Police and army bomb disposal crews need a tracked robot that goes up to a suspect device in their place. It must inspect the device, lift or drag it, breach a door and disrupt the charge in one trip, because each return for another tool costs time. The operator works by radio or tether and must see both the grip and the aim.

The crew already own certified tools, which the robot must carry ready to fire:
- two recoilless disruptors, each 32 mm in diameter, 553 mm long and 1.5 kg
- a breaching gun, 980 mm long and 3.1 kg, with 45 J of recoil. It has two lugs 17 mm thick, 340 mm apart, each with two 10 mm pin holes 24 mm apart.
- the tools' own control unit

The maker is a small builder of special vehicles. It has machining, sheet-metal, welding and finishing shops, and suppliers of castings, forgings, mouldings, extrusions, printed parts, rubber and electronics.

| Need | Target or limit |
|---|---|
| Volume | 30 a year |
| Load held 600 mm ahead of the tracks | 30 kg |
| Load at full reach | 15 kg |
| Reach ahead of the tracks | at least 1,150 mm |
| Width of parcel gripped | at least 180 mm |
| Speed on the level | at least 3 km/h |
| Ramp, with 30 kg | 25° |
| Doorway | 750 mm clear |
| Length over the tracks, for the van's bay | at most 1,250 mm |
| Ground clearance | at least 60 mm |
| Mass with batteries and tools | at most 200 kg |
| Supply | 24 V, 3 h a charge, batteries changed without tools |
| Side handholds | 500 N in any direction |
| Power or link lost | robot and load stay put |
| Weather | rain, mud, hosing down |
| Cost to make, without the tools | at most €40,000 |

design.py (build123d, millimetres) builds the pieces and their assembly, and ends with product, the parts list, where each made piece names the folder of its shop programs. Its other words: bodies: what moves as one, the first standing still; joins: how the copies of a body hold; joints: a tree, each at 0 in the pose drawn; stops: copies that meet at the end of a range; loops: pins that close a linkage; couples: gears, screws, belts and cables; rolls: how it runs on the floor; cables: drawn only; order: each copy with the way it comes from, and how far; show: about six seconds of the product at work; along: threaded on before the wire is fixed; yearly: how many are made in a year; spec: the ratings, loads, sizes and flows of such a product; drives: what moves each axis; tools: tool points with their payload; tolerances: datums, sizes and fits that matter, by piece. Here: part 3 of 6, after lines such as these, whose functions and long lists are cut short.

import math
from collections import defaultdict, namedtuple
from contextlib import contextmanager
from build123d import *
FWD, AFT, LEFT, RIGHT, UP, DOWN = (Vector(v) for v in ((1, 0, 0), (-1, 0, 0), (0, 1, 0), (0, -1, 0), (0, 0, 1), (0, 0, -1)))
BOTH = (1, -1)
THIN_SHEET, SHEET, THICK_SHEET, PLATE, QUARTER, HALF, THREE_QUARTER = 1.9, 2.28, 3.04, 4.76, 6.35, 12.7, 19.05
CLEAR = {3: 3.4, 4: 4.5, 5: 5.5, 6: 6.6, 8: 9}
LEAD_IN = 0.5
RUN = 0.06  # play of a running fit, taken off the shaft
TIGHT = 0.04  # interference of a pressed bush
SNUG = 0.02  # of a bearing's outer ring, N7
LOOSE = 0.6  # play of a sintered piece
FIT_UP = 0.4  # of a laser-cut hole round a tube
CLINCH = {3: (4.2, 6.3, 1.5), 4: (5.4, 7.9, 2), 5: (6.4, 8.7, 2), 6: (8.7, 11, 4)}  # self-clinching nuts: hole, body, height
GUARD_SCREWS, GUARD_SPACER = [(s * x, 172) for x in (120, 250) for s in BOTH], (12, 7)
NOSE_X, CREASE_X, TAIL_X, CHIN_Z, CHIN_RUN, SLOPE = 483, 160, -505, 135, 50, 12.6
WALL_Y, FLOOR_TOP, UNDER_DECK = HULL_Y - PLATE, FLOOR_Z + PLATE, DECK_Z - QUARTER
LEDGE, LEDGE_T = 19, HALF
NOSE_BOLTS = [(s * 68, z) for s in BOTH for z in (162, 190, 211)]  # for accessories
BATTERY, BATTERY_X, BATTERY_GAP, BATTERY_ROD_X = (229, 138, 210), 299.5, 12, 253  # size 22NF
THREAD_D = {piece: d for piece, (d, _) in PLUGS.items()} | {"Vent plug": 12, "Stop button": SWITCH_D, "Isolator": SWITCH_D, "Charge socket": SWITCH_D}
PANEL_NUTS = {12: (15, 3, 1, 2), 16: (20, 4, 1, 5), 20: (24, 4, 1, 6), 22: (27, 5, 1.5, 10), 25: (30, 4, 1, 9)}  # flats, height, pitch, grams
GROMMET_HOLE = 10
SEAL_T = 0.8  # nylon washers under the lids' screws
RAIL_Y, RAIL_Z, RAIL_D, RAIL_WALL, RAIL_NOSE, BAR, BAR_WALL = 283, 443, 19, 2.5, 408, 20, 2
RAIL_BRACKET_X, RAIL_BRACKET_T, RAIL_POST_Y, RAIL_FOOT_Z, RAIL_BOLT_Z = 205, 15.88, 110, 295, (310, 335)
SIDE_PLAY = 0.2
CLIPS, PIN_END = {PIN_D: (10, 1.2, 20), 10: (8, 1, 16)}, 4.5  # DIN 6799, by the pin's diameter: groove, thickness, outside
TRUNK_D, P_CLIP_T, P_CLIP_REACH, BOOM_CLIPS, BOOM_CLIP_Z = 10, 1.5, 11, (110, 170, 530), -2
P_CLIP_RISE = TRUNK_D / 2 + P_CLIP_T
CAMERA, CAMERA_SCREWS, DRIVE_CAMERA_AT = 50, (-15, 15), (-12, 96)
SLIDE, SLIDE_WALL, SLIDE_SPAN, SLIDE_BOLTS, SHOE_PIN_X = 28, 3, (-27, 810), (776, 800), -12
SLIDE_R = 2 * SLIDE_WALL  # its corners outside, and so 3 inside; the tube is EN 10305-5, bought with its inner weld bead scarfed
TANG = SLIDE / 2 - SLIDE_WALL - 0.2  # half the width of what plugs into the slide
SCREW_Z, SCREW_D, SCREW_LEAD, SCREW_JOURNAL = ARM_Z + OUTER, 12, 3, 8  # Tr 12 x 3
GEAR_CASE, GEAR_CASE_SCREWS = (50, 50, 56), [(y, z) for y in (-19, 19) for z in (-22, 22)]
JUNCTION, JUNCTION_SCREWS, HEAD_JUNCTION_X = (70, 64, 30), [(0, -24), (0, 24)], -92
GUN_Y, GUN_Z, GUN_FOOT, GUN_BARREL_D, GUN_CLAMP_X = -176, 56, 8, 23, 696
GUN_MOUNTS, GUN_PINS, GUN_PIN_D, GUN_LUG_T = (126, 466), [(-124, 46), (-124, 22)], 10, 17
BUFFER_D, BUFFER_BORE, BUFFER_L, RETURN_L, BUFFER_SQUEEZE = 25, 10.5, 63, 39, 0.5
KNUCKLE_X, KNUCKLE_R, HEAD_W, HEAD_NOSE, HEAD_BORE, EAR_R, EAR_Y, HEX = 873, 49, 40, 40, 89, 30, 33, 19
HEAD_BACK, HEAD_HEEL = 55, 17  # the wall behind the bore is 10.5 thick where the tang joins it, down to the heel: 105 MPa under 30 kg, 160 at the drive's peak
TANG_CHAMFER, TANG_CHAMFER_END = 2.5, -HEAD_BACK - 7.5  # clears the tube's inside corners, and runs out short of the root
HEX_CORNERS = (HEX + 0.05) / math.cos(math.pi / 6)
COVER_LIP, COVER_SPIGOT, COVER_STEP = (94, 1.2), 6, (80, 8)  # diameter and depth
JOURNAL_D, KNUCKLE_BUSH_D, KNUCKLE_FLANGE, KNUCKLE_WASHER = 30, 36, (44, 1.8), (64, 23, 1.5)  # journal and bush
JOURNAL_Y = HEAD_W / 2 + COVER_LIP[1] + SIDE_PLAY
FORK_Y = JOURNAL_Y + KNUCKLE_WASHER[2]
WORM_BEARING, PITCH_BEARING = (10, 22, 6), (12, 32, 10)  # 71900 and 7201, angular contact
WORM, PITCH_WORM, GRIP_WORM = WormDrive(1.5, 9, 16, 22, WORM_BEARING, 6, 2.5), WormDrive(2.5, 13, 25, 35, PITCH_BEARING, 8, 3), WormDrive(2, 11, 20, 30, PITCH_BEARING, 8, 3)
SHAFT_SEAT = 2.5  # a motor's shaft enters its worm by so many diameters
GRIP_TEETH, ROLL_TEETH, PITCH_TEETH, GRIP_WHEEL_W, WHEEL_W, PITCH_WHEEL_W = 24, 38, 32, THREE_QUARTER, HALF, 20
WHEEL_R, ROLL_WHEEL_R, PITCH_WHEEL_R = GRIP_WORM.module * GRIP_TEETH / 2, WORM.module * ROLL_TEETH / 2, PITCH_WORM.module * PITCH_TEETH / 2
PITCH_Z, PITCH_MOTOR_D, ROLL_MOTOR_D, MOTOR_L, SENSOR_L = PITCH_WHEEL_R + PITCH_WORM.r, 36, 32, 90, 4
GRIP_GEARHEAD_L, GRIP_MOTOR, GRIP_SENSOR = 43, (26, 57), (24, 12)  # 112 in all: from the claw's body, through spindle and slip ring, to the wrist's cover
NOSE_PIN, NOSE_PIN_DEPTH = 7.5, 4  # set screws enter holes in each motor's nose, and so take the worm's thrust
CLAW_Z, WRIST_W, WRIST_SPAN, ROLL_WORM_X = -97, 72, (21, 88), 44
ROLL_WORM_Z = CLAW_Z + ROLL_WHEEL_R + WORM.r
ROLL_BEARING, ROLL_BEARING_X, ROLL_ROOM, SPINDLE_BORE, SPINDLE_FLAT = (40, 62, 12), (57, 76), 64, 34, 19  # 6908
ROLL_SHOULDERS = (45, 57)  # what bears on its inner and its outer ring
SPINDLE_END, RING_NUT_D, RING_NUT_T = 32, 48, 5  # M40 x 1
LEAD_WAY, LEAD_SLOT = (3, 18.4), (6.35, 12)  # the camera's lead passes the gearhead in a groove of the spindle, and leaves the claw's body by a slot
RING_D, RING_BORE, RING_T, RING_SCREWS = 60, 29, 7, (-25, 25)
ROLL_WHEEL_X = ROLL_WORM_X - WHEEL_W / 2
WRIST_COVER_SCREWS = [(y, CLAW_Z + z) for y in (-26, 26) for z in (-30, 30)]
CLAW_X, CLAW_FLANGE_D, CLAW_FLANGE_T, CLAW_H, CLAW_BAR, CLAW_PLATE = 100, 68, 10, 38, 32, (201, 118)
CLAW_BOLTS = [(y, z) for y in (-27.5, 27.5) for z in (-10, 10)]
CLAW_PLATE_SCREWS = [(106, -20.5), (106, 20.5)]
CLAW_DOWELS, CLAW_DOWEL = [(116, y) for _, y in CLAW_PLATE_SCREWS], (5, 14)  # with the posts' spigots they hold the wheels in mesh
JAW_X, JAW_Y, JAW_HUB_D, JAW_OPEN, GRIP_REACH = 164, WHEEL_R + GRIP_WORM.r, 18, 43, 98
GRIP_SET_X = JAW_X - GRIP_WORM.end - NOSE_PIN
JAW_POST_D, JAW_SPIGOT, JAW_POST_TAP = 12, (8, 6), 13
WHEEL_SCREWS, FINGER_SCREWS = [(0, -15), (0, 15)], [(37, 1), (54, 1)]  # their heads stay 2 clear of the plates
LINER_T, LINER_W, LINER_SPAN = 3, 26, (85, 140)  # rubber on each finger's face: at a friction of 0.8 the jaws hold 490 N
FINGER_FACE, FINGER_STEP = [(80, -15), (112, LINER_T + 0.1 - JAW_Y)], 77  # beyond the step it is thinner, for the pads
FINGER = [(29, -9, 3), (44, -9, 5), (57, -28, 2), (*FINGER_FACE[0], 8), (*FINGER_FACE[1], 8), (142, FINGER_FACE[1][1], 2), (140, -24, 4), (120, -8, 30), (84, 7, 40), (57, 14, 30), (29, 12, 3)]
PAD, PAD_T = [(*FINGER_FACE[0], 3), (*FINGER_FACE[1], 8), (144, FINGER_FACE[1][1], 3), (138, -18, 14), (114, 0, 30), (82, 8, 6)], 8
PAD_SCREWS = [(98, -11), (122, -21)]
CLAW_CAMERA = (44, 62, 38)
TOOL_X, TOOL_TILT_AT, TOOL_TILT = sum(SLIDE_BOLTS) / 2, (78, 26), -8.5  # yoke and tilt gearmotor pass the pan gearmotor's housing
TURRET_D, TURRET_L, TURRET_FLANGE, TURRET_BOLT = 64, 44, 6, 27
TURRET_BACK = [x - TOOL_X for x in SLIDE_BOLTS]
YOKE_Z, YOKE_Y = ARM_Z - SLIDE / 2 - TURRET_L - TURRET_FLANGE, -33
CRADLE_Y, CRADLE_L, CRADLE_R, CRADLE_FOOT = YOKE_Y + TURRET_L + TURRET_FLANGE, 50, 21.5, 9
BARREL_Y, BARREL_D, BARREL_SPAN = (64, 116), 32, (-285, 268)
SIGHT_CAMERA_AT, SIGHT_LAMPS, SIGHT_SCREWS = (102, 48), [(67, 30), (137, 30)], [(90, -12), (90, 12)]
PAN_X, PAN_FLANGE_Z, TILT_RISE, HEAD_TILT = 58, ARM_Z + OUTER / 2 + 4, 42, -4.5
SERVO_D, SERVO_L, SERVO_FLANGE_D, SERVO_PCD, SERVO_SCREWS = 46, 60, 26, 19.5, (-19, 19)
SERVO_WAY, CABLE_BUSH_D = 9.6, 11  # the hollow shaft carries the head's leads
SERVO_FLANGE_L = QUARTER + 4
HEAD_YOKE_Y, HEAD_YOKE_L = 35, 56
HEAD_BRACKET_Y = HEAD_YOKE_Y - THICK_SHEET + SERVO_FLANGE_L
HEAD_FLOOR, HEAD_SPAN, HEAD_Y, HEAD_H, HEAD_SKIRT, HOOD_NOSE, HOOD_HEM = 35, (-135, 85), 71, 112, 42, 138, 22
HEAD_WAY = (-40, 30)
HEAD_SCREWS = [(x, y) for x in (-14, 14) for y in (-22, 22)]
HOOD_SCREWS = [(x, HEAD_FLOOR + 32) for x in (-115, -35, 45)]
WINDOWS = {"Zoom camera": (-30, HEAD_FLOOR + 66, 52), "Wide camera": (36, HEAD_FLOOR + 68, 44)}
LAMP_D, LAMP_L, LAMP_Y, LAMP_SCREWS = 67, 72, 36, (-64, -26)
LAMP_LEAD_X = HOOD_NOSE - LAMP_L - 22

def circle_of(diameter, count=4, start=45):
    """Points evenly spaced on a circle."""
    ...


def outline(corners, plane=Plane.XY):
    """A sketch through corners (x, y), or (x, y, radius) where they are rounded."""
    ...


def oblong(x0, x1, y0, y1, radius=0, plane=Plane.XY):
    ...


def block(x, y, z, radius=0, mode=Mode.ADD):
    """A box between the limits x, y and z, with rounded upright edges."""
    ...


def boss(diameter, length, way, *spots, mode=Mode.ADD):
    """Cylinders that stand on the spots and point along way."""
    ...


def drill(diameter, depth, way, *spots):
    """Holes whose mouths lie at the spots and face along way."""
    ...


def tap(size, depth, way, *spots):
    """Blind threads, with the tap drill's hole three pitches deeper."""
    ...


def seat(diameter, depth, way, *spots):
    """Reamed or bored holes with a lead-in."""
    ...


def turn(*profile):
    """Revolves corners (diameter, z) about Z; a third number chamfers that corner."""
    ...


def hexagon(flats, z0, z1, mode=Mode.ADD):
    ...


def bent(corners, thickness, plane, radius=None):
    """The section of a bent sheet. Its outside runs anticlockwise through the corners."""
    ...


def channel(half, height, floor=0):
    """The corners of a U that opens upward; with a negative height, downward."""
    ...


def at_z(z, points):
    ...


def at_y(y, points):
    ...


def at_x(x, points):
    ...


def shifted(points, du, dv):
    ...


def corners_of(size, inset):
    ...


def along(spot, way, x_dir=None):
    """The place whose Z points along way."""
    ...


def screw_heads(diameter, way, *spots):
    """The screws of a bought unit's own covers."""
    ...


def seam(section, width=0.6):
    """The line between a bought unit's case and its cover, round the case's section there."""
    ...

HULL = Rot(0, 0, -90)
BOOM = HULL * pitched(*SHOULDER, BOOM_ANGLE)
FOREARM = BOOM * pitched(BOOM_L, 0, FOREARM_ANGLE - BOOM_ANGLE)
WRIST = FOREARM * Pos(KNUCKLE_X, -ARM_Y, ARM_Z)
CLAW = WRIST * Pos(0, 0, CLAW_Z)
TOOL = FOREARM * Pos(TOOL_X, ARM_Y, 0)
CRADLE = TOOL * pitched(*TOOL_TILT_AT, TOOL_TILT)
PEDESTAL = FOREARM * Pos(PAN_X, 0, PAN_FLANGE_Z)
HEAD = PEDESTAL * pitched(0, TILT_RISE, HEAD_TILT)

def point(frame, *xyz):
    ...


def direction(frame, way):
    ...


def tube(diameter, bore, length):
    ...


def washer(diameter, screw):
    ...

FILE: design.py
def make_disc_motor():
    with BuildPart() as motor:
        turn((0, 0), (36, 0), (36, 6), (74, 6, 3), (76, 11), (88, 11), (88, 15), (76, 15), (74, 21, 3), (26, 21), (24, 24), (0, 24))
        boss(10, 2, UP, (0, 0, 24))  # bearing cap
        screw_heads(4, UP, *at_z(15, circle_of(82.5, 6)))
    return motor.part


def make_hollow_shaft():
    with BuildPart() as shaft:
        add(tube(18, SCREW_JOURNAL + 0.04, GEAR_CASE[0] + 2))
        block((3.02, 5), (-3, 3), (0, GEAR_CASE[0] - 20))
    return shaft.part


def make_slide_plug():
    with BuildPart() as plug:
        extrude(oblong(-TANG, TANG, -TANG, TANG, SLIDE_R - SLIDE_WALL + 1, Plane.YZ), SLIDE_BOLTS[0] - SLIDE_SPAN[1] - 10)
        extrude(oblong(-SLIDE / 2, SLIDE / 2, -SLIDE / 2, SLIDE / 2, SLIDE_R, Plane.YZ), 2)
        drill(CLEAR[6], 2 * TANG, UP, *[(x - SLIDE_SPAN[1], 0, TANG) for x in SLIDE_BOLTS])
    return plug.part


# ---------------------------------------------------------------- wrist and claw

def worm_bore(worm, face, way, mouth):
    """Takes a worm's bearings and its motor's nose; the far bearing stops on a shoulder by its outer ring."""
    seat(worm.bearing[1], face + worm.end, way, mouth)
    drill(worm.bearing[1] - 6, face + worm.end + 2, way, mouth)


def make_wrist_head():
    """Worm gear case of the wrist's pitch, with a tang in the slide tube."""
    r, top, back, tip = KNUCKLE_R, PITCH_Z + PITCH_BEARING[1] / 2 + 4, -HEAD_BACK, SLIDE_BOLTS[0] - KNUCKLE_X - 8
    with BuildPart() as head:
        with BuildSketch(Plane.XZ) as case:
            Circle(r)
            add(outline([(back, -HEAD_HEEL), (HEAD_NOSE, -HEAD_HEEL), (HEAD_NOSE, top, 6), (back, top)]))
            fillet([v for v in case.vertices() if abs(v.X - HEAD_NOSE) < 0.01 and v.Y < PITCH_Z], 10)
            fillet([v for v in case.vertices() if abs(v.Y + HEAD_HEEL) < 0.01 and v.X > back + 1], 5)
        extrude(amount=HEAD_W / 2, both=True)
        with BuildSketch(Plane.XZ) as tang:
            add(case.sketch_local)
            add(oblong(tip, 0, -TANG, TANG))
            fillet([v for v in tang.vertices() if abs(abs(v.Y) - TANG) < 0.01 and tip + 1 < v.X < 0], 5)
        extrude(amount=TANG, both=True)
        size = TANG_CHAMFER + 1
        for s in BOTH:
            for k in BOTH:
                y, z = s * (TANG - TANG_CHAMFER - 0.5), k * (TANG + 0.5)
                extrude(outline([(y, z), (y + s * size, z), (y + s * size, z - k * size)], Plane.YZ.offset(tip)), TANG_CHAMFER_END - tip, mode=Mode.SUBTRACT)
                add(Solid.make_cone(0, size, size, Plane((TANG_CHAMFER_END, y, z), x_dir=AFT, z_dir=LEFT * s)), mode=Mode.SUBTRACT)
        seat(HEAD_BORE, HEAD_W, LEFT, (0, HEAD_W / 2, 0))
        worm_bore(PITCH_WORM, HEAD_BACK, AFT, (back, 0, PITCH_Z))
        drill(6, HEAD_W, LEFT, (back + NOSE_PIN, HEAD_W / 2, PITCH_Z))
        drill(6, 2 * TANG, LEFT, *[(x - KNUCKLE_X, TANG, 0) for x in SLIDE_BOLTS])
    return head.part


def make_knuckle_cover():
    """Is pressed into the head, whose face is z = 0."""
    (lip_d, lip), (step_d, depth) = COVER_LIP, COVER_STEP
    with BuildPart() as cover:
        turn((KNUCKLE_BUSH_D, -depth, LEAD_IN), (step_d, -depth), (step_d, -COVER_SPIGOT), (HEAD_BORE + 2 * TIGHT, -COVER_SPIGOT, LEAD_IN), (HEAD_BORE + 2 * TIGHT, 0), (lip_d, 0), (lip_d, lip), (KNUCKLE_BUSH_D, lip))
    return cover.part


def make_knuckle_bush():
    """Is pressed into the cover from inside; z = 0 is the head's face."""
    (d, flange), inner, outer = KNUCKLE_FLANGE, -COVER_STEP[1], COVER_LIP[1]
    with BuildPart() as bush:
        turn((JOURNAL_D, inner - flange, LEAD_IN), (d, inner - flange), (d, inner), (KNUCKLE_BUSH_D + TIGHT, inner), (KNUCKLE_BUSH_D + TIGHT, outer, LEAD_IN), (JOURNAL_D, outer))
    return bush.part


def make_knuckle_washer():
    return tube(*KNUCKLE_WASHER)


def make_knuckle_shaft():
    with BuildPart() as shaft:
        hexagon(HEX, -EAR_Y, EAR_Y)
        for s in BOTH:
            tap(6, 16, UP * s, (0, 0, s * EAR_Y))
    return shaft.part


def make_knuckle_cap():
    return washer(30, 6)


def make_wrist_body():
    """Worm gear case of the claw's roll, with two ears on the knuckle."""
    (back, front), y, top, bottom, r = WRIST_SPAN, WRIST_W / 2, ROLL_WORM_Z + 14, CLAW_Z - WRIST_W / 2, EAR_R
    with BuildPart() as body:
        block(WRIST_SPAN, (-y, y), (bottom, top))
        for s in BOTH:
            ear = outline([(-r, r, 27), (-r, -r + 4, 22), (back, top - 6, 10), (back, top - 16), (74, top - 16), (74, top), (62, top, 10), (r + 4, top + 24, 12), (r, r, 27)], Plane.XZ.offset(-s * FORK_Y))
            extrude(ear, -s * (EAR_Y - FORK_Y))
        extrude(outline(circle_of(HEX_CORNERS, 6, 0), Plane.XZ), y, both=True, mode=Mode.SUBTRACT)
        _, d, w = ROLL_BEARING
        drill(ROLL_ROOM, ROLL_BEARING_X[0] - back, AFT, (back, 0, CLAW_Z))
        drill(d - SNUG, w, AFT, (ROLL_BEARING_X[0], 0, CLAW_Z))
        drill(ROLL_SHOULDERS[1], front - back, AFT, (back, 0, CLAW_Z))
        seat(d - SNUG, w, FWD, (front, 0, CLAW_Z))
        worm_bore(WORM, y, RIGHT, (ROLL_WORM_X, -y, ROLL_WORM_Z))
        drill(6, front - ROLL_WORM_X, FWD, (front, NOSE_PIN - y, ROLL_WORM_Z))
        drill(5.5, WRIST_W, LEFT, (back + 4.5, y, CLAW_Z))  # for the slip ring's leads
        tap(3, 6.5, AFT, *at_x(back, WRIST_COVER_SCREWS))
    return body.part


def make_wrist_cover():
    """Closes the wrist's back and carries the slip ring."""
    back, y = WRIST_SPAN[0], WRIST_W / 2
    with BuildPart() as cover:
        extrude(bent([(-back, -y), (back, -y), (back, y), (-back, y)], SHEET, Plane.XY.offset(CLAW_Z - y)), WRIST_W)
        drill(CLEAR[3], SHEET, FWD, *at_x(back, WRIST_COVER_SCREWS))
        drill(CLEAR[3], SHEET, FWD, *[(back, y, CLAW_Z) for y in RING_SCREWS])
    return cover.part


def make_roll_spindle():
    """Z is the claw's X, and X is up."""
    d, flange = ROLL_BEARING[0], CLAW_X - CLAW_FLANGE_T
    with BuildPart() as spindle:
        turn((SPINDLE_BORE, SPINDLE_END, 0.5), (d, SPINDLE_END, 0.5), (d, WRIST_SPAN[1]), (ROLL_SHOULDERS[0], WRIST_SPAN[1]),
             (ROLL_SHOULDERS[0], flange), (CLAW_FLANGE_D, flange, 0.5), (CLAW_FLANGE_D, CLAW_X, 0.5), (SPINDLE_BORE, CLAW_X, 0.5))
        block((-d, -SPINDLE_FLAT), (-d, d), (SPINDLE_END, ROLL_BEARING_X[0] - 1), mode=Mode.SUBTRACT)
        block((0, LEAD_WAY[1]), (-LEAD_WAY[0] / 2, LEAD_WAY[0] / 2), (SPINDLE_END, CLAW_X), mode=Mode.SUBTRACT)
        drill(4, CLAW_FLANGE_T, UP, *[(z, y, CLAW_X) for y, z in CLAW_BOLTS])
    return spindle.part


def make_claw_body():
    """Holds the grip motor's gearhead, and its worm between the two wheels."""
    bar, nose, half = CLAW_X + CLAW_BAR, JAW_X + GRIP_WORM.end + 6, CLAW_H / 2
    side = [(CLAW_X, CLAW_FLANGE_D / 2, 2), (bar, CLAW_FLANGE_D / 2, 2), (bar, half, 5), (nose, half, 2)]
    with BuildPart() as body:
        extrude(outline(side + [(x, -y, r) for x, y, r in side[::-1]]), half, both=True)
        drill(2 * WHEEL_R + 8, CLAW_H, UP, (JAW_X, JAW_Y, half), (JAW_X, -JAW_Y, half))
        worm_bore(GRIP_WORM, JAW_X - CLAW_X, AFT, (CLAW_X, 0, 0))
        with BuildSketch(Plane.XY.offset(half)):
            SlotCenterPoint((CLAW_X, 0), (CLAW_X + LEAD_SLOT[1], 0), LEAD_SLOT[0])
        extrude(amount=-half / 2, mode=Mode.SUBTRACT)
        drill(CLEAR[4], CLAW_BAR, AFT, *at_x(CLAW_X, CLAW_BOLTS))
        for s in BOTH:
            tap(4, 11, UP * s, *at_z(s * half, CLAW_PLATE_SCREWS))
            drill(CLAW_DOWEL[0], CLAW_DOWEL[1] - QUARTER + 1, UP * s, *at_z(s * half, CLAW_DOWELS))
        drill(6, CLAW_FLANGE_D, LEFT, (GRIP_SET_X, CLAW_FLANGE_D / 2, 0))
    return body.part

def make_claw_plate():
    front, y = CLAW_PLATE[0], CLAW_PLATE[1] / 2
    side = [(CLAW_X + 16, 4, 3), (CLAW_X, 4, 1), (CLAW_X, y, 4), (front, y, 5), (front, 18, 4), (front - 10, 12, 4)]
    with BuildPart() as plate:
        extrude(outline(side + [(x, -v, r) for x, v, r in side[::-1]], Plane.XY.offset(-QUARTER / 2)), QUARTER)
        drill(CLEAR[4], QUARTER, UP, *at_z(QUARTER / 2, CLAW_PLATE_SCREWS))
        drill(CLAW_DOWEL[0], QUARTER, UP, *at_z(QUARTER / 2, CLAW_DOWELS))
        drill(JAW_SPIGOT[0], QUARTER, UP, *[(JAW_X, s * JAW_Y, QUARTER / 2) for s in BOTH])
    return plate.part


def make_jaw_post():
    """Its spigots sit in the plates' reamed holes, and its shoulders space them."""
    (d, length), shoulder = JAW_SPIGOT, CLAW_H / 2
    half = [(JAW_POST_D - RUN, shoulder), (d - SNUG, shoulder), (d - SNUG, shoulder + length, 0.4), (0, shoulder + length)]
    with BuildPart() as post:
        turn(*half, *[(x, -z, *edge) for x, z, *edge in half[::-1]])
        for s in BOTH:
            tap(5, JAW_POST_TAP, UP * s, (0, 0, s * (shoulder + length)))
    return post.part


def make_jaw_link():
    """The origin is the jaw's pivot."""
    with BuildPart() as link_:
        with BuildSketch(Plane.XY.offset(-PLATE / 2)):
            Circle(WHEEL_R - 1)
            add(outline([(0, -13), (62, -8, 6), (62, 11, 6), (0, 15)]))
        extrude(amount=PLATE)
        drill(JAW_HUB_D + 0.2, PLATE, UP, (0, 0, PLATE / 2))
        drill(CLEAR[5], PLATE, UP, *at_z(PLATE / 2, WHEEL_SCREWS + FINGER_SCREWS))
    return link_.part


def make_finger():
    """Its root is as thick as the wheel, and lies with it between the links."""
    half = GRIP_WHEEL_W / 2
    with BuildPart() as finger:
        extrude(outline(FINGER), half, both=True)
        for s in BOTH:
            block((FINGER_STEP, 2 * FINGER_STEP), (-JAW_Y, JAW_Y), (s * HALF / 2, s * half), mode=Mode.SUBTRACT)
        drill(5, 2 * half, UP, *at_z(half, FINGER_SCREWS))
        drill(3, HALF, UP, *at_z(HALF / 2, PAD_SCREWS))
    return finger.part


def make_finger_pad():
    with BuildPart() as pad:
        extrude(outline(PAD), PAD_T / 2, both=True)
        fillet(pad.edges().filter_by(Plane.XY), 2.5)
        drill(3 + LOOSE, PAD_T, UP, *at_z(PAD_T / 2, PAD_SCREWS))
    return pad.part


def make_finger_liner():
    with BuildPart() as liner:
        with BuildSketch():
            add(outline(FINGER))
            offset(amount=LINER_T)
            add(outline(FINGER), mode=Mode.SUBTRACT)
            add(outline([(LINER_SPAN[0], -JAW_Y), (LINER_SPAN[1], -JAW_Y), (LINER_SPAN[1], LINER_T + 1 - JAW_Y), (LINER_SPAN[0], FINGER_FACE[0][1] + 1)]), mode=Mode.INTERSECT)
        extrude(amount=LINER_W / 2, both=True)
    return liner.part


def make_claw_camera():
    x, y, z = CLAW_CAMERA
    with BuildPart() as camera:
        face = CLAW_X + x
        block((CLAW_X + 0.5, face), (-y / 2, y / 2), (0, z), 3)
        boss(24, 3, FWD, (face, 12, z / 2))
        drill(16, 4, FWD, (face + 3, 12, z / 2))
        boss(14, 6, FWD, (face, -16, z / 2))  # lamp
        screw_heads(4, RIGHT, *at_y(-y / 2, shifted(corners_of((x, z), 6), CLAW_X + x / 2, z / 2)))
        drill(CLEAR[4], z, DOWN, *at_z(0, CLAW_PLATE_SCREWS))
        drill(8, 4, UP, *at_z(z, CLAW_PLATE_SCREWS))
    return camera.part


# The worm sets are bought. Worms and throats are drawn at their pitch circles, the wheels' rims at their full size.

def worm(size):
    """The motor's shaft enters at -Z."""
    _, r, half, end, (d, _, _), shaft, flat = size
    with BuildPart() as worm_:
        turn((0, -end), (d, -end, 0.3), (d, -half), (d + 3, -half), (d + 3, 2 - half), (2 * r - 0.2, 2 - half), (2 * r - 0.2, half - 2), (d + 3, half - 2), (d + 3, half), (d, half), (d, end, 0.3), (0, end))
        drill(shaft + 0.02, SHAFT_SEAT * shaft + 1, DOWN, (0, 0, -end))
        block((flat + 0.02, shaft / 2 + 0.2), (-flat, flat), (-end, SHAFT_SEAT * shaft + 1 - end))
    return worm_.part


def make_worm():
    return worm(WORM)


def make_pitch_worm():
    return worm(PITCH_WORM)


def make_grip_worm():
    return worm(GRIP_WORM)


def throated(radius, width, size, z=0):
    """A worm wheel about the height z, whose rims wrap the worm."""
    with Locations((0, 0, z)):
        add(Solid.make_cylinder(radius + 1.5 * size.module, width, Plane.XY.offset(-width / 2)))
        add(Solid.make_torus(radius + size.r, size.r), mode=Mode.SUBTRACT)


def make_pitch_wheel():
    """A bronze rim on a steel hub, whose ends are the knuckle's journals."""
    with BuildPart() as wheel:
        throated(PITCH_WHEEL_R, PITCH_WHEEL_W, PITCH_WORM)
        turn((0, -JOURNAL_Y), (JOURNAL_D - RUN, -JOURNAL_Y, LEAD_IN), (JOURNAL_D - RUN, JOURNAL_Y, LEAD_IN), (0, JOURNAL_Y))
        hexagon(HEX + 0.05, -JOURNAL_Y, JOURNAL_Y, Mode.SUBTRACT)
    return wheel.part


def make_roll_wheel():
    with BuildPart() as wheel:
        throated(ROLL_WHEEL_R, WHEEL_W, WORM, WHEEL_W / 2)
        boss(ROLL_SHOULDERS[0], ROLL_BEARING_X[0] - ROLL_WHEEL_X, UP, (0, 0, 0))
        drill(ROLL_BEARING[0] + 0.04, ROLL_BEARING_X[0] - ROLL_WHEEL_X, DOWN, (0, 0, 0))
        block((-20.5, -SPINDLE_FLAT - 0.02), (-7, 7), (0, WHEEL_W))
    return wheel.part


def make_grip_wheel():
    with BuildPart() as wheel:
        throated(WHEEL_R, GRIP_WHEEL_W, GRIP_WORM)
        Cylinder(JAW_HUB_D / 2, CLAW_H - 2 * SIDE_PLAY)
        Hole(JAW_POST_D / 2)
        drill(5, GRIP_WHEEL_W, UP, *at_z(GRIP_WHEEL_W / 2, WHEEL_SCREWS))
    return wheel.part


def gearmotor(size, face, *body):
    """The origin is the middle of the worm that it drives; its nose bears on the outer ring of the worm's bearing, and body is its outline behind the nose."""
    end, nose, bore = size.end, size.bearing[1] - 0.02, size.shaft + RUN
    with BuildPart() as case:
        turn((bore, -end - 0.5), (nose - 3.5, -end - 0.5), (nose - 3.5, -end), (nose, -end, 0.3), *body, (0, -face - 10), (bore, -face - 10))
        for way in (FWD, AFT):
            drill(6.1, NOSE_PIN_DEPTH, way, way * size.bearing[1] / 2 + UP * (NOSE_PIN - face))
    return case.part


def standing_motor(size, diameter, face):
    """One whose body stands outside its gear case."""
    tail = SENSOR_L - face - MOTOR_L
    return gearmotor(size, face, (size.bearing[1] - 0.02, -face), (diameter, -face), (diameter, -face - 30), (diameter - 1.5, -face - 30), (diameter - 1.5, tail, 2), (0, tail))


def make_sensor_cap():
    """Covers a gearmotor's position sensor."""
    with BuildPart() as cap:
        turn((0, 0), (24, 0), (24, SENSOR_L, 1), (0, SENSOR_L))
    return cap.part


def make_pitch_motor():
    return standing_motor(PITCH_WORM, PITCH_MOTOR_D, HEAD_BACK)


def make_roll_motor():
    return standing_motor(WORM, ROLL_MOTOR_D, WRIST_W / 2)


GRIP_FACE = JAW_X - GRIP_SET_X + NOSE_PIN


def make_grip_motor():
    gears = -GRIP_WORM.end - GRIP_GEARHEAD_L
    motor = gears - GRIP_MOTOR[1]
    tail = motor - GRIP_SENSOR[1]
    return gearmotor(GRIP_WORM, GRIP_FACE, (GRIP_WORM.bearing[1] - 0.02, gears, 1), (GRIP_MOTOR[0], gears), (GRIP_MOTOR[0], motor), (GRIP_SENSOR[0], motor), (GRIP_SENSOR[0], tail, 1), (0, tail))


def motor_shaft(size, face):
    d = size.shaft
    with BuildPart() as shaft:
        boss(d, face + 10 + SHAFT_SEAT * d - size.end, UP, (0, 0, -face - 10))
        block((size.flat, d), (-d, d), (-size.end - 0.4, 0), mode=Mode.SUBTRACT)
    return shaft.part


def make_pitch_motor_shaft():
    return motor_shaft(PITCH_WORM, HEAD_BACK)


def make_roll_motor_shaft():
    return motor_shaft(WORM, WRIST_W / 2)


def make_grip_motor_shaft():
    return motor_shaft(GRIP_WORM, GRIP_FACE)


def make_slip_ring():
    with BuildPart() as stator:
        add(tube(RING_D, RING_BORE + 3, RING_T))
        drill(3, RING_T, DOWN, *[(x, 0, 0) for x in RING_SCREWS])
    return stator.part


def make_slip_ring_rotor():
    end, hub_d, spigot = SPINDLE_END - WRIST_SPAN[0], RING_BORE + 3 - RUN, SPINDLE_BORE - 0.04
    with BuildPart() as rotor:
        turn((RING_BORE, 2), (hub_d, 2), (hub_d, RING_T + 0.1), (RING_D - 2, RING_T + 0.1), (RING_D - 2, end), (spigot, end), (spigot, end + 3), (RING_BORE, end + 3))
    return rotor.part


def make_ring_nut():
    with BuildPart() as nut:
        add(tube(RING_NUT_D, ROLL_BEARING[0], RING_NUT_T))
        with PolarLocations(RING_NUT_D / 2, 4):
            Box(3, 5, 3 * RING_NUT_T, mode=Mode.SUBTRACT)
    return nut.part


def make_roll_spacer():
    return tube(ROLL_SHOULDERS[0], ROLL_BEARING[0] + 0.1, ROLL_BEARING_X[1] - ROLL_BEARING_X[0] - ROLL_BEARING[2])


# ---------------------------------------------------------------- tool mount

def make_mount_gearmotor():
    """Sealed worm gearmotor; z = 0 is its back, and its flange turns on Z."""
    with BuildPart() as case:
        turn((0, 0), (TURRET_D, 0, 2), (TURRET_D, TURRET_L - 0.5, 1), (30 + RUN, TURRET_L - 0.5), (30 + RUN, 20), (0, 20))
        extrude(oblong(18, 52, 5, 39, 3, Plane.YZ.offset(-76)), 90)  # houses worm and motor
        seam(oblong(18, 52, 5, 39, 3, Plane.YZ.offset(-73)))
        screw_heads(4.5, AFT, *at_x(-76, shifted(corners_of((34, 34), 5), 35, 22)))
        boss(20, 3, DOWN, (0, 41, 5))  # the slip clutch's adjusting ring
        drill(13, 3, DOWN, (0, 41, 2))
        drill(6, 14, DOWN, *[(x, 0, 0) for x in TURRET_BACK])
    return case.part


def make_mount_flange():
    with BuildPart() as flange:
        turn((0, 20), (30, 20), (30, TURRET_L), (TURRET_D, TURRET_L), (TURRET_D, TURRET_L + TURRET_FLANGE), (0, TURRET_L + TURRET_FLANGE))
        drill(5, TURRET_FLANGE, UP, *[(s * TURRET_BOLT, 0, TURRET_L + TURRET_FLANGE) for s in BOTH])
    return flange.part


def make_tool_yoke():
    (x, z), floor, y = TOOL_TILT_AT, YOKE_Z - QUARTER, YOKE_Y - QUARTER
    with BuildPart() as yoke:
        extrude(bent([(y, z + 32), (y, floor), (38, floor)], QUARTER, Plane.YZ.offset(-36), 9.5), x + 36 + 32)
        extrude(outline([(-36, floor), (x + 32, floor), (x + 32, z + 32, 28), (x - 30, z + 32, 24), (x - 34, YOKE_Z + 12), (-36, YOKE_Z + 12)], Plane.XZ), 60, both=True, mode=Mode.INTERSECT)
        block((-36, x - 34), (y, y + QUARTER + 11), (floor, z), mode=Mode.SUBTRACT)
        drill(CLEAR[5], QUARTER, DOWN, *[(s * TURRET_BOLT, 0, floor) for s in BOTH])
        drill(CLEAR[6], QUARTER, RIGHT, *[(x + k, y, z) for k in TURRET_BACK])
    return yoke.part


def make_barrel_cradle():
    r, y, end, foot, x = CRADLE_R, CRADLE_Y, BARREL_Y[1] + CRADLE_R, TURRET_D / 2, CRADLE_L / 2
    neck = y + CRADLE_FOOT
    half = [(y, foot), (neck, foot), (neck, 13.5, 7), (neck + 14.5, 13.5, 7), (neck + 14.5, r), (end, r, 14)]
    with BuildPart() as cradle:
        extrude(outline(half + [(u, -v, *radius) for u, v, *radius in half[::-1]], Plane.YZ), x, both=True)
        seat(BARREL_D + 0.1, CRADLE_L, FWD, *[(x, v, 0) for v in BARREL_Y])
        drill(CLEAR[5], CRADLE_FOOT, RIGHT, *[(0, y, s * TURRET_BOLT) for s in BOTH])
        drill(6, r, UP, *[(k * 14, v, r) for v in BARREL_Y for k in BOTH])
        tap(5, 11, FWD, *at_x(x, SIGHT_SCREWS))
    return cradle.part


def make_sight_plate():
    with BuildPart() as plate:
        extrude(outline([(40, -24, 12), (140, -24, 12), (149, 42, 8), (128, 42, 3), (128, 74, 4), (76, 74, 4), (76, 42, 3), (40, 42, 10)], Plane.YZ), QUARTER)
        drill(BARREL_D + 3, QUARTER, AFT, *[(0, y, 0) for y in BARREL_Y])
        drill(CLEAR[5], QUARTER, AFT, *at_x(0, SIGHT_SCREWS))
        drill(CLEAR[4], QUARTER, AFT, *[(0, SIGHT_CAMERA_AT[0] + y, SIGHT_CAMERA_AT[1]) for y in CAMERA_SCREWS])
        drill(8, QUARTER, AFT, *at_x(0, SIGHT_LAMPS))
    return plate.part


def make_aiming_lamp():
    with BuildPart() as lamp:
        turn((0, -QUARTER), (8, -QUARTER), (8, 0), (15, 0), (15, 40), (18, 40), (18, 50, 1), (9, 50), (9, 47), (0, 47))
    return lamp.part



def make_disruptor():
    with BuildPart() as barrel:
        turn((0, -90), (BARREL_D, -90, 1), (BARREL_D, BARREL_SPAN[1] - 52), (0, BARREL_SPAN[1] - 52))
    return barrel.part


def make_disruptor_tail():
    start = BARREL_SPAN[0]
    with BuildPart() as tail:
        turn((0, start), (22, start, 2), (22, start + 14), (28, start + 14), (28, start + 45), (22, start + 48), (22, -150), (31, -146), (31, -90), (0, -90))
    return tail.part


def make_disruptor_cap():
    end = BARREL_SPAN[1]
    with BuildPart() as cap:
        turn((0, end - 52), (37, end - 52, 1), (37, end - 14), (27, end), (16, end), (16, end - 8), (0, end - 8))
    return cap.part


def make_breaching_gun():
    sleeve = (GUN_FOOT + GUN_Z + 10) / 2
    with BuildPart() as gun:
        extrude(oblong(-14, 14, GUN_FOOT, GUN_Z, 8, Plane.YZ.offset(-32)), 262)
        block((95, 165), (-14, -9), (28, 46), mode=Mode.SUBTRACT)  # recess
        boss(2 * (sleeve - GUN_FOOT) - 2, 345, FWD, (230, 0, sleeve))
        boss(GUN_BARREL_D, 720, FWD, (228, 0, GUN_Z))
        drill(16, 10, FWD, (948, 0, GUN_Z))
        boss(12, 72, RIGHT, (-20, -12, 24))  # handle
        boss(17, 16, RIGHT, (-20, -70, 24))  # its knob
        seam(oblong(-14, 14, GUN_FOOT, GUN_Z, 8, Plane.YZ.offset(20)))
        screw_heads(8, RIGHT, (6, -14, 22), (6, -14, 42))
        boss(4, 315, FWD, *at_x(245, shifted(circle_of(2 * (sleeve - GUN_FOOT) - 3, 12)[1:7], 0, sleeve)))  # ribs of the sleeve
        (pin_y, upper), (_, lower) = pins = shifted(GUN_PINS, -GUN_Y, 0)
        for x in (x + BUFFER_L for x in GUN_MOUNTS):  # mounting lugs
            extrude(outline([(0, lower), (pin_y - 12, lower - 12), (pin_y + 12, lower - 12, 10), (pin_y + 12, upper + 12, 10), (pin_y - 12, upper + 12), (0, upper)], Plane.YZ.offset(x)), GUN_LUG_T)
            drill(GUN_PIN_D + SIDE_PLAY, GUN_LUG_T, AFT, *at_x(x, pins))
    return gun.part


COLLAR_X, COLLAR_L = 575, 12


def make_gun_collar():
    with BuildPart() as collar:
        turn((GUN_BARREL_D + 0.2, 0, LEAD_IN), (50, 0, 1), (50, COLLAR_L, 1), (GUN_BARREL_D + 0.2, COLLAR_L))
        drill(5, 25, RIGHT, (0, -25, COLLAR_L / 2))
    return collar.part


def make_gun_solenoid():
    with BuildPart() as coil:
        boss(36, 50, LEFT, (0, -36, -22))
        block((-14, 14), (-9, 9), (-8, 0))
        screw_heads(6, RIGHT, *at_y(-36, shifted(circle_of(22, 3, 90), 0, -22)))
    return coil.part


SIGHT_RISE, LASER_RISE = 60, 24


def make_gun_sight_plate():
    with BuildPart() as plate:
        extrude(outline([(-18, -20, 14), (18, -20, 14), (18, 30, 3), (25, 36, 3), (25, SIGHT_RISE + 25, 3), (-25, SIGHT_RISE + 25, 3), (-25, 36, 3), (-18, 30, 3)], Plane.YZ), HALF)
        drill(GUN_BARREL_D + FIT_UP, HALF, AFT, (0, 0, 0))
        drill(6, 20, DOWN, (HALF / 2, 0, -20))
        drill(8, HALF, AFT, (0, 0, LASER_RISE))
        drill(CLEAR[4], HALF, AFT, *[(0, y, SIGHT_RISE) for y in CAMERA_SCREWS])
    return plate.part


# ---------------------------------------------------------------- camera head

def make_head_gearmotor():
    with BuildPart() as case:
        turn((SERVO_WAY, -SERVO_L), (SERVO_D - 4, -SERVO_L, 2), (SERVO_D - 4, -24), (SERVO_D, -24), (SERVO_D, 0), (16 + RUN, 0), (16 + RUN, -15), (SERVO_WAY, -15))
        drill(4, 9, UP, *[(x, 0, 0) for x in SERVO_SCREWS])
    return case.part


def make_head_flange():
    with BuildPart() as flange:
        turn((SERVO_WAY, -15), (16, -15), (16, 0.3), (SERVO_FLANGE_D, 0.3), (SERVO_FLANGE_D, SERVO_FLANGE_L, 0.5), (SERVO_WAY, SERVO_FLANGE_L))
        drill(3, 7, UP, *at_z(SERVO_FLANGE_L, circle_of(SERVO_PCD)))
    return flange.part


def make_head_yoke():
    x, y, top = HEAD_YOKE_L / 2, HEAD_YOKE_Y, TILT_RISE + 22
    with BuildPart() as yoke:
        extrude(bent(channel(y, top), THICK_SHEET, Plane.YZ, 4), x, both=True)
        extrude(outline([(-x, 0), (x, 0), (x, top, 21), (-x, top, 21)], Plane.XZ), y, both=True, mode=Mode.INTERSECT)
        drill(CLEAR[3], THICK_SHEET, DOWN, *at_z(0, circle_of(SERVO_PCD)))
        drill(CABLE_BUSH_D, THICK_SHEET, DOWN, (0, 0, 0))
        slot = SERVO_FLANGE_D / 2 + 0.3
        extrude(oblong(-slot, slot, TILT_RISE - slot, top + 2 * slot, slot - 0.1, Plane.XZ), y, mode=Mode.SUBTRACT)
        drill(CLEAR[4], THICK_SHEET, RIGHT, *[(u, -y, TILT_RISE) for u in SERVO_SCREWS])
        drill(CLINCH[5][0], THICK_SHEET, LEFT, (0, y, TILT_RISE))
    return yoke.part


def make_cable_bush():
    """z = 0 is the sheet's upper face."""
    with BuildPart() as bush:
        turn((SERVO_WAY - 0.3, -THICK_SHEET), (CABLE_BUSH_D + 0.3, -THICK_SHEET, 0.4), (CABLE_BUSH_D + 0.3, 0), (13, 0), (13, 1.2), (SERVO_WAY - 0.3, 1.2, 0.5))
    return bush.part


def make_head_bracket():
    y, drop = HEAD_BRACKET_Y + THICK_SHEET, HEAD_FLOOR + 18
    with BuildPart() as bracket:
        extrude(bent(channel(y, -drop, HEAD_FLOOR), THICK_SHEET, Plane.YZ, 4), 24, both=True)
        extrude(outline([(-24, HEAD_FLOOR), (-24, -18, 17), (24, -18, 17), (24, HEAD_FLOOR)], Plane.XZ), y, both=True, mode=Mode.INTERSECT)
        drill(CLEAR[3], THICK_SHEET, RIGHT, *at_y(-y, circle_of(SERVO_PCD)))
        drill(12.3, THICK_SHEET, LEFT, (0, y, 0))
        drill(CLINCH[4][0], THICK_SHEET, UP, *at_z(HEAD_FLOOR, HEAD_SCREWS))
    return bracket.part


TILT_PIVOT_L = HEAD_BRACKET_Y + THICK_SHEET + SIDE_PLAY - HEAD_YOKE_Y


def make_tilt_pivot():
    with BuildPart() as pivot:
        turn((CLEAR[5], 0), (12, 0, 0.5), (12, TILT_PIVOT_L), (17, TILT_PIVOT_L), (17, TILT_PIVOT_L + 4, 0.5), (CLEAR[5], TILT_PIVOT_L + 4))
    return pivot.part


def head_camera_screws(name):
    y, z, d = WINDOWS[name]
    return [(y + s * 12, z - d / 2 - 6) for s in BOTH]


def make_head_tray():
    (back, front), bend = HEAD_SPAN, 2 * SHEET
    with BuildPart() as tray:
        extrude(bent([(back, HEAD_FLOOR + HEAD_H), (back, HEAD_FLOOR), (front, HEAD_FLOOR), (front, HEAD_FLOOR + HEAD_H)], SHEET, Plane.XZ), HEAD_Y - bend, both=True)
        extrude(bent(channel(HEAD_Y, HEAD_SKIRT, HEAD_FLOOR), SHEET, Plane.YZ.offset(back + bend)), front - back - 2 * bend)
        for x in ((back, back + SHEET), (front - SHEET, front)):
            block(x, (-HEAD_Y, HEAD_Y), (HEAD_FLOOR + bend + 1, HEAD_FLOOR + HEAD_H - SHEET))
        for name, (y, z, d) in WINDOWS.items():
            drill(d + 0.4, SHEET, FWD, (front, y, z))
            drill(CLEAR[3], SHEET, FWD, *at_x(front, head_camera_screws(name)))
        for s in BOTH:
            drill(CLINCH[3][0], SHEET, LEFT * s, *at_y(s * HEAD_Y, HOOD_SCREWS))
        drill(CLEAR[4], SHEET, DOWN, *at_z(HEAD_FLOOR, HEAD_SCREWS))
        drill(GROMMET_HOLE, SHEET, DOWN, (*HEAD_WAY, HEAD_FLOOR))
        drill(CLINCH[4][0], SHEET, DOWN, *at_z(HEAD_FLOOR, shifted(JUNCTION_SCREWS, HEAD_JUNCTION_X, 0)))
    return tray.part


HOOD_TOP = HEAD_FLOOR + HEAD_H + SHEET


def make_head_hood():
    back, y, hem = HEAD_SPAN[0] - 4, HEAD_Y + SHEET, HEAD_FLOOR + HOOD_HEM
    with BuildPart() as hood:
        extrude(bent(channel(y, hem - HOOD_TOP, HOOD_TOP), SHEET, Plane.YZ.offset(back)), HOOD_NOSE - back)
        extrude(outline([(back, hem, 2), (HEAD_SPAN[1] - 12, hem, 3), (HOOD_NOSE, HOOD_TOP - 30, 3), (HOOD_NOSE, HOOD_TOP), (back, HOOD_TOP)], Plane.XZ), y, both=True, mode=Mode.INTERSECT)
        for s in BOTH:
            drill(CLEAR[3], SHEET, LEFT * s, *at_y(s * y, HOOD_SCREWS))
            drill(CLEAR[4], SHEET, UP, *[(HOOD_NOSE + x, s * LAMP_Y, HOOD_TOP) for x in LAMP_SCREWS])
            drill(GROMMET_HOLE, SHEET, UP, (LAMP_LEAD_X, s * LAMP_Y, HOOD_TOP))
    return hood.part


def head_camera(name, length):
    """x = 0 is the inside of the head's face."""
    y, z, d = WINDOWS[name]
    with BuildPart() as camera:
        block((-length, 0), (-d / 2 - 2, d / 2 + 2), (-d / 2 - 12, d / 2 + 2))
        boss(d, 10, FWD, (0, 0, 0))
        drill(d - 7, 7, FWD, (10, 0, 0))
        boss(d / 2, 3, FWD, (3, 0, 0))
        drill(3, 8, FWD, *at_x(0, shifted(head_camera_screws(name), -y, -z)))
    return camera.part


def make_zoom_camera():
    return head_camera("Zoom camera", 100)


def make_wide_camera():
    return head_camera("Wide camera", 60)


def make_halogen_lamp():
    """The origin is its front lower edge."""
    r = LAMP_D / 2
    with BuildPart() as lamp:
        extrude(oblong(-r, r, 0, LAMP_D, 5, Plane.YZ), -LAMP_L)
        drill(4, 10, DOWN, *[(x, 0, 0) for x in LAMP_SCREWS])
    return lamp.part


def make_halogen_reflector():
    with BuildPart() as bezel:
        turn((0, 0), (60, 0), (60, 9, 2), (52, 9), (52, 7), (48, 7), (42, 3), (14, 1), (12, 5), (0, 6))
    return bezel.part


def make_halogen_glass():
    with BuildPart() as glass:
        boss(52, 2, UP, (0, 0, 7))
    return glass.part


def make_led_lamp():
    with BuildPart() as lamp:
        boss(LAMP_D, LAMP_L + 9, AFT, (9, 0, LAMP_D / 2))
        block((-LAMP_L, -10), (-10, 10), (0, 12))
        drill(LAMP_D - 10, 9, FWD, (9, 0, LAMP_D / 2))
        drill(4, 10, DOWN, *[(x, 0, 0) for x in LAMP_SCREWS])
    return lamp.part


def make_led_array():
    with BuildPart() as array:
        boss(LAMP_D - 10, 5, UP, (0, 0, 0))
        boss(6, 2, UP, (0, 0, 5), *at_z(5, circle_of(16, 6) + circle_of(31, 12) + circle_of(46, 18)))
    return array.part


# ---------------------------------------------------------------- standard parts; z = 0 is the face that bears

SOCKET_HEADS = {3: (5.5, 2.5), 4: (7, 3), 5: (8.5, 4), 6: (10, 5), 8: (13, 6)}  # ISO 4762: head, key
BUTTON_HEADS = {3: (5.7, 1.65, 2), 4: (7.6, 2.2, 2.5), 5: (9.5, 2.75, 3), 6: (10.5, 3.3, 4), 8: (14, 4.4, 5)}  # ISO 7380: head, height, key
LOCK_NUTS = {8: (13, 6.8, 9.2), 16: (24, 14.8, 19.6)}  # ISO 7040: flats, hexagon, height


def make_screw(standard, d, length):
    tip = min(0.12 * d, 0.6)
    with BuildPart() as screw_:
        if standard == "ISO4762":
            head, key = SOCKET_HEADS[d]
            turn((0, -length), (d, -length, tip), (d, 0), (head, 0), (head, d, d / 12), (0, d))
            hexagon(key, 0.45 * d, d, Mode.SUBTRACT)
        elif standard == "ISO7380":
            head, height, key = BUTTON_HEADS[d]
            turn((0, -length), (d, -length, tip), (d, 0), (head, 0), (head, 0.15 * height), (0.9 * head, 0.4 * height), (0.7 * head, 0.75 * height), (1.2 * key, height), (0, height))
            hexagon(key, 0.4 * height, height, Mode.SUBTRACT)
        elif standard == "ISO4017":
            turn((0, -length), (d, -length, tip), (d, 0), (0, 0))
            hexagon(SOCKET_HEADS[d][0], 0, {6: 4, 8: 5.3}[d])
        else:
            turn((0, -length), (d, -length, tip), (d, 0), (0, 0))
            hexagon(d / 2, -0.45 * d, 0, Mode.SUBTRACT)
    return screw_.part


def make_lock_nut(d):
    flats, height, top = LOCK_NUTS[d]
    with BuildPart() as nut:
        hexagon(flats, 0, height)
        turn((0, height), (0.94 * flats, height), (0.8 * flats, top), (0, top))
        drill(d, top, DOWN, (0, 0, 0))
    return nut.part


def make_clinch_nut(d):
    hole, body, height = CLINCH[d]
    with BuildPart() as nut:
        turn((d, -0.9), (hole, -0.9), (hole, 0), (body, 0), (body, height), (d, height))
    return nut.part


def make_panel_nut(d):
    flats, height, *_ = PANEL_NUTS[d]
    with BuildPart() as nut:
        hexagon(flats, 0, height)
        drill(d, height, DOWN, (0, 0, 0))
    return nut.part


def make_grommet():
    """z = 0 is the sheet's outer face."""
    with BuildPart() as grommet:
        turn((5, 1.5, 0.5), (14, 1.5, 1), (14, 0), (GROMMET_HOLE, 0), (GROMMET_HOLE, -SHEET), (12, -SHEET), (GROMMET_HOLE, -SHEET - 1.5), (5, -SHEET - 1.5, 0.5))
    return grommet.part


def make_cable_clip():
    """A lined P-clip. Its screw is Z, and the cable runs along X."""
    with BuildPart() as clip:
        block((-5, 5), (-P_CLIP_REACH, 5), (0, P_CLIP_T))
        boss(2 * P_CLIP_RISE, 10, FWD, (-5, -P_CLIP_REACH, P_CLIP_RISE))
        drill(TRUNK_D, 10, AFT, (-5, -P_CLIP_REACH, P_CLIP_RISE))
        drill(CLEAR[4], P_CLIP_T, DOWN, (0, 0, 0))
    return clip.part


def make_cable_tie():
    """Round the rear bar and the lead behind it."""
    half = BAR / 2
    inside = [(half, -half, BAR_WALL), (half, half, BAR_WALL), (-half, half, BAR_WALL), (-half - 6.5, 0, 2), (-half, -half, BAR_WALL)]
    with BuildPart() as tie:
        with BuildSketch(Plane.XZ):
            loop = add(outline(inside))
            offset(amount=1)
            add(loop, mode=Mode.SUBTRACT)
        extrude(amount=2.4, both=True)
    return tie.part


def make_wing_nut():
    with BuildPart() as nut:
        turn((6, 0), (12, 0), (9.6, 7.8), (6, 7.8))
        for s in BOTH:
            extrude(outline([(s * 4, 1.2), (s * 15, 10.5), (s * 15, 13.8), (s * 10.2, 15.6), (s * 4, 7.8)], Plane.XZ), 1.2, both=True)
    return nut.part


def make_rod(d, length):
    with BuildPart() as rod:
        turn((0, 0), (d, 0, 0.4), (d, length, 0.4), (0, length))
    return rod.part


def make_dowel(d, length):
    with BuildPart() as dowel:
        turn((0, 0), (d, 0, d / 10), (d, length, d / 10), (0, length))
    return dowel.part


def make_e_clip(size):
    groove, thickness, outside = CLIPS[size]
    with BuildPart() as clip:
        add(tube(outside, groove, thickness))
        block((0, outside / 2), (-0.42 * groove, 0.42 * groove), (0, thickness), mode=Mode.SUBTRACT)
    return clip.part


def make_ring(bearing, inner):
    bore, outside, width = bearing
    split = bore + 0.32 * (outside - bore)
    return tube(split, bore, width) if inner else tube(outside, split + RUN, width)


# ---------------------------------------------------------------- where each copy goes, on which body, and in which order

Link = namedtuple("Link", "body frame")
places, bodies, joins, order = defaultdict(list), defaultdict(list), [], []
open_steps = [order]
HERE = Location()


def place(piece, link, at=HERE):
    """A new copy of a piece on a link; gives its name."""
    places[piece].append(link.frame * at)
    bodies[link.body].append(name := f"{piece}-{len(places[piece])}")
    return name


def step(copies, link, way, travel, **how):
    open_steps[-1].append({"put": list(copies), **({"from": tuple(direction(link.frame, way)), "travel": travel} if way else {}), **how})


def path(link, *moves):
    return [tuple(direction(link.frame, move)) for move in moves]


def put(piece, link, at=HERE, way=None, travel=40, **how):
    """Fits one copy, or a list of them, from the side way."""
    copies = [place(piece, link, spot) for spot in (at if isinstance(at, list) else [at])]
    step(copies, link, way, travel, **how)
    return copies if isinstance(at, list) else copies[0]


def fasten(screw, link, way, spots, room=2):
    """Drives screws whose heads bear at the spots."""
    length = int(screw.rpartition("x")[2]) if screw[-1].isdigit() else 8
    return put(screw, link, [along(spot, way) for spot in spots], way, length + room)


def join(kind, first, *others):
    joins.extend([first, other, kind] for other in others)


@contextmanager
def group(name, link, way=None, travel=60, **how):
    """What is fitted within is built aside, and then goes in as one."""
    open_steps.append([])
    yield
    steps = open_steps.pop()
    open_steps[-1].append({"group": name, "steps": steps})
    step(["@" + name], link, way, travel, **how)


def moved(link, at):
    return Link(link.body, link.frame * at)


def bearing(name, fixed, turning, z, way, travel):
    """Fits a ball bearing on Z: its outer ring on fixed, its inner ring on turning."""
    rings = place(f"{name} outer ring", fixed, Pos(0, 0, z)), place(f"{name} inner ring", turning, Pos(0, 0, z))
    step(rings, fixed, way, travel)
    return rings


def unit(first, first_link, second, second_link, way=None, travel=60, at=HERE, **how):
    """Fits the fixed and the moving part of one bought unit."""
    parts = place(first, first_link), place(second, second_link, at)
    step(parts, first_link, way, travel, **how)
    return parts


def close(box, link, height, posts):
    """Screws a box's lid, with its gasket, down on the standoffs."""
    with group(f"{box} lid".lower(), link, UP, 10):
        join("glue", put(f"{box} lid", link, Pos(0, 0, height)), put(f"{box} gasket", link, way=DOWN, travel=10))
    put("Sealing washer", link, [Pos(*spot) for spot in at_z(height + SHEET, posts)], UP, 5)
    fasten("Button screw M4x10", link, UP, at_z(height + SHEET + SEAL_T, posts))


def clinch(sheet, d, link, way, spots, travel=5):
    join("press", sheet, *put(f"Clinch nut M{d}", link, [along(spot, way) for spot in spots], way, travel))


def grommets(sheet, link, spots):
    join("press", sheet, *put("Grommet", link, [Pos(*spot) for spot in spots], UP, 8))


def panel_fittings(link, fittings, sheet, travel=12):
    """Each goes in from outside, and its nut from inside."""
    for piece, spot, way in fittings:
        put(piece, link, along(spot, way), way, travel)
        put(f"Panel nut M{THREAD_D[piece]}", link, along(Vector(spot) - way * sheet, -way), -way, travel)


def cable_clips(link, way, toward, spots, room=2):
    """P-clips on a face that looks along way; their cable passes on the side toward."""
    put("Cable clip", link, [along(spot, way, way.cross(toward)) for spot in spots], way, 15)
    fasten("Button screw M4x8", link, way, [Vector(spot) + way * P_CLIP_T for spot in spots], room)


hull, boom, forearm = Link("hull", HULL), Link("boom", BOOM), Link("forearm", FOREARM)
wrist, claw = Link("wrist", WRIST), Link("claw", CLAW)
tool_yoke, cradle = Link("tool yoke", TOOL), Link("cradle", CRADLE)
pedestal, head = Link("head yoke", PEDESTAL), Link("head", HEAD)
joints, loops, couples, drives, stops, tyres = [], [], [], [], [], []


def joint(name, kind, on, moves, axis, span=None, at=(0, 0, 0), **more):
    """A joint through a point of the moving link's frame."""
    joints.append({"name": name, "type": kind, "on": on.body, "moves": moves.body, "at": tuple(point(moves.frame, *at)), "axis": tuple(direction(moves.frame, axis)), **({"range": span} if span else {}), **more})


def drive(name, by, rated, peak, speed, **more):
    drives.append({"joint": name, "by": list(by), "rated": rated, "peak": peak, "speed": speed, **more})



# 1. The hull is TIG welded and coated; then its clinch nuts are squeezed in.
tub, left_side = put("Hull tub", hull), put("Hull side", hull, way=LEFT)
nose, tail = put("Nose plate", hull, way=UP, travel=220), put("Tail plate", hull, way=AFT)
join("weld", tub, left_side, nose, tail)
join("weld", left_side, nose, tail)
join("weld", tub, put("Battery cradle", hull, Pos(BATTERY_X, 0, FLOOR_TOP), UP, 280))
for s, wall in zip(BOTH, (left_side, tub)):
    join("weld", wall, put("Deck ledge", hull, Pos(0, s * (WALL_Y - LEDGE / 2), UNDER_DECK), UP))
clinch(nose, 6, hull, AFT, at_x(NOSE_X - PLATE, NOSE_BOLTS))
clinch(tail, 6, hull, FWD, [(TAIL_X, s * RAIL_POST_Y, z) for s in BOTH for z in RAIL_BOLT_Z])
for s, wall in zip(BOTH, (left_side, tub)):
    clinch(wall, 6, hull, RIGHT * s, [(RAIL_BRACKET_X, s * WALL_Y, z) for z in RAIL_BOLT_Z] + at_y(s * WALL_Y, GUARD_SCREWS), 2 * LEDGE)

# 2. Spindles, gearmotors, hubs and chains. Each rear hub drives the middle one, and that the front one.
wheels = {}
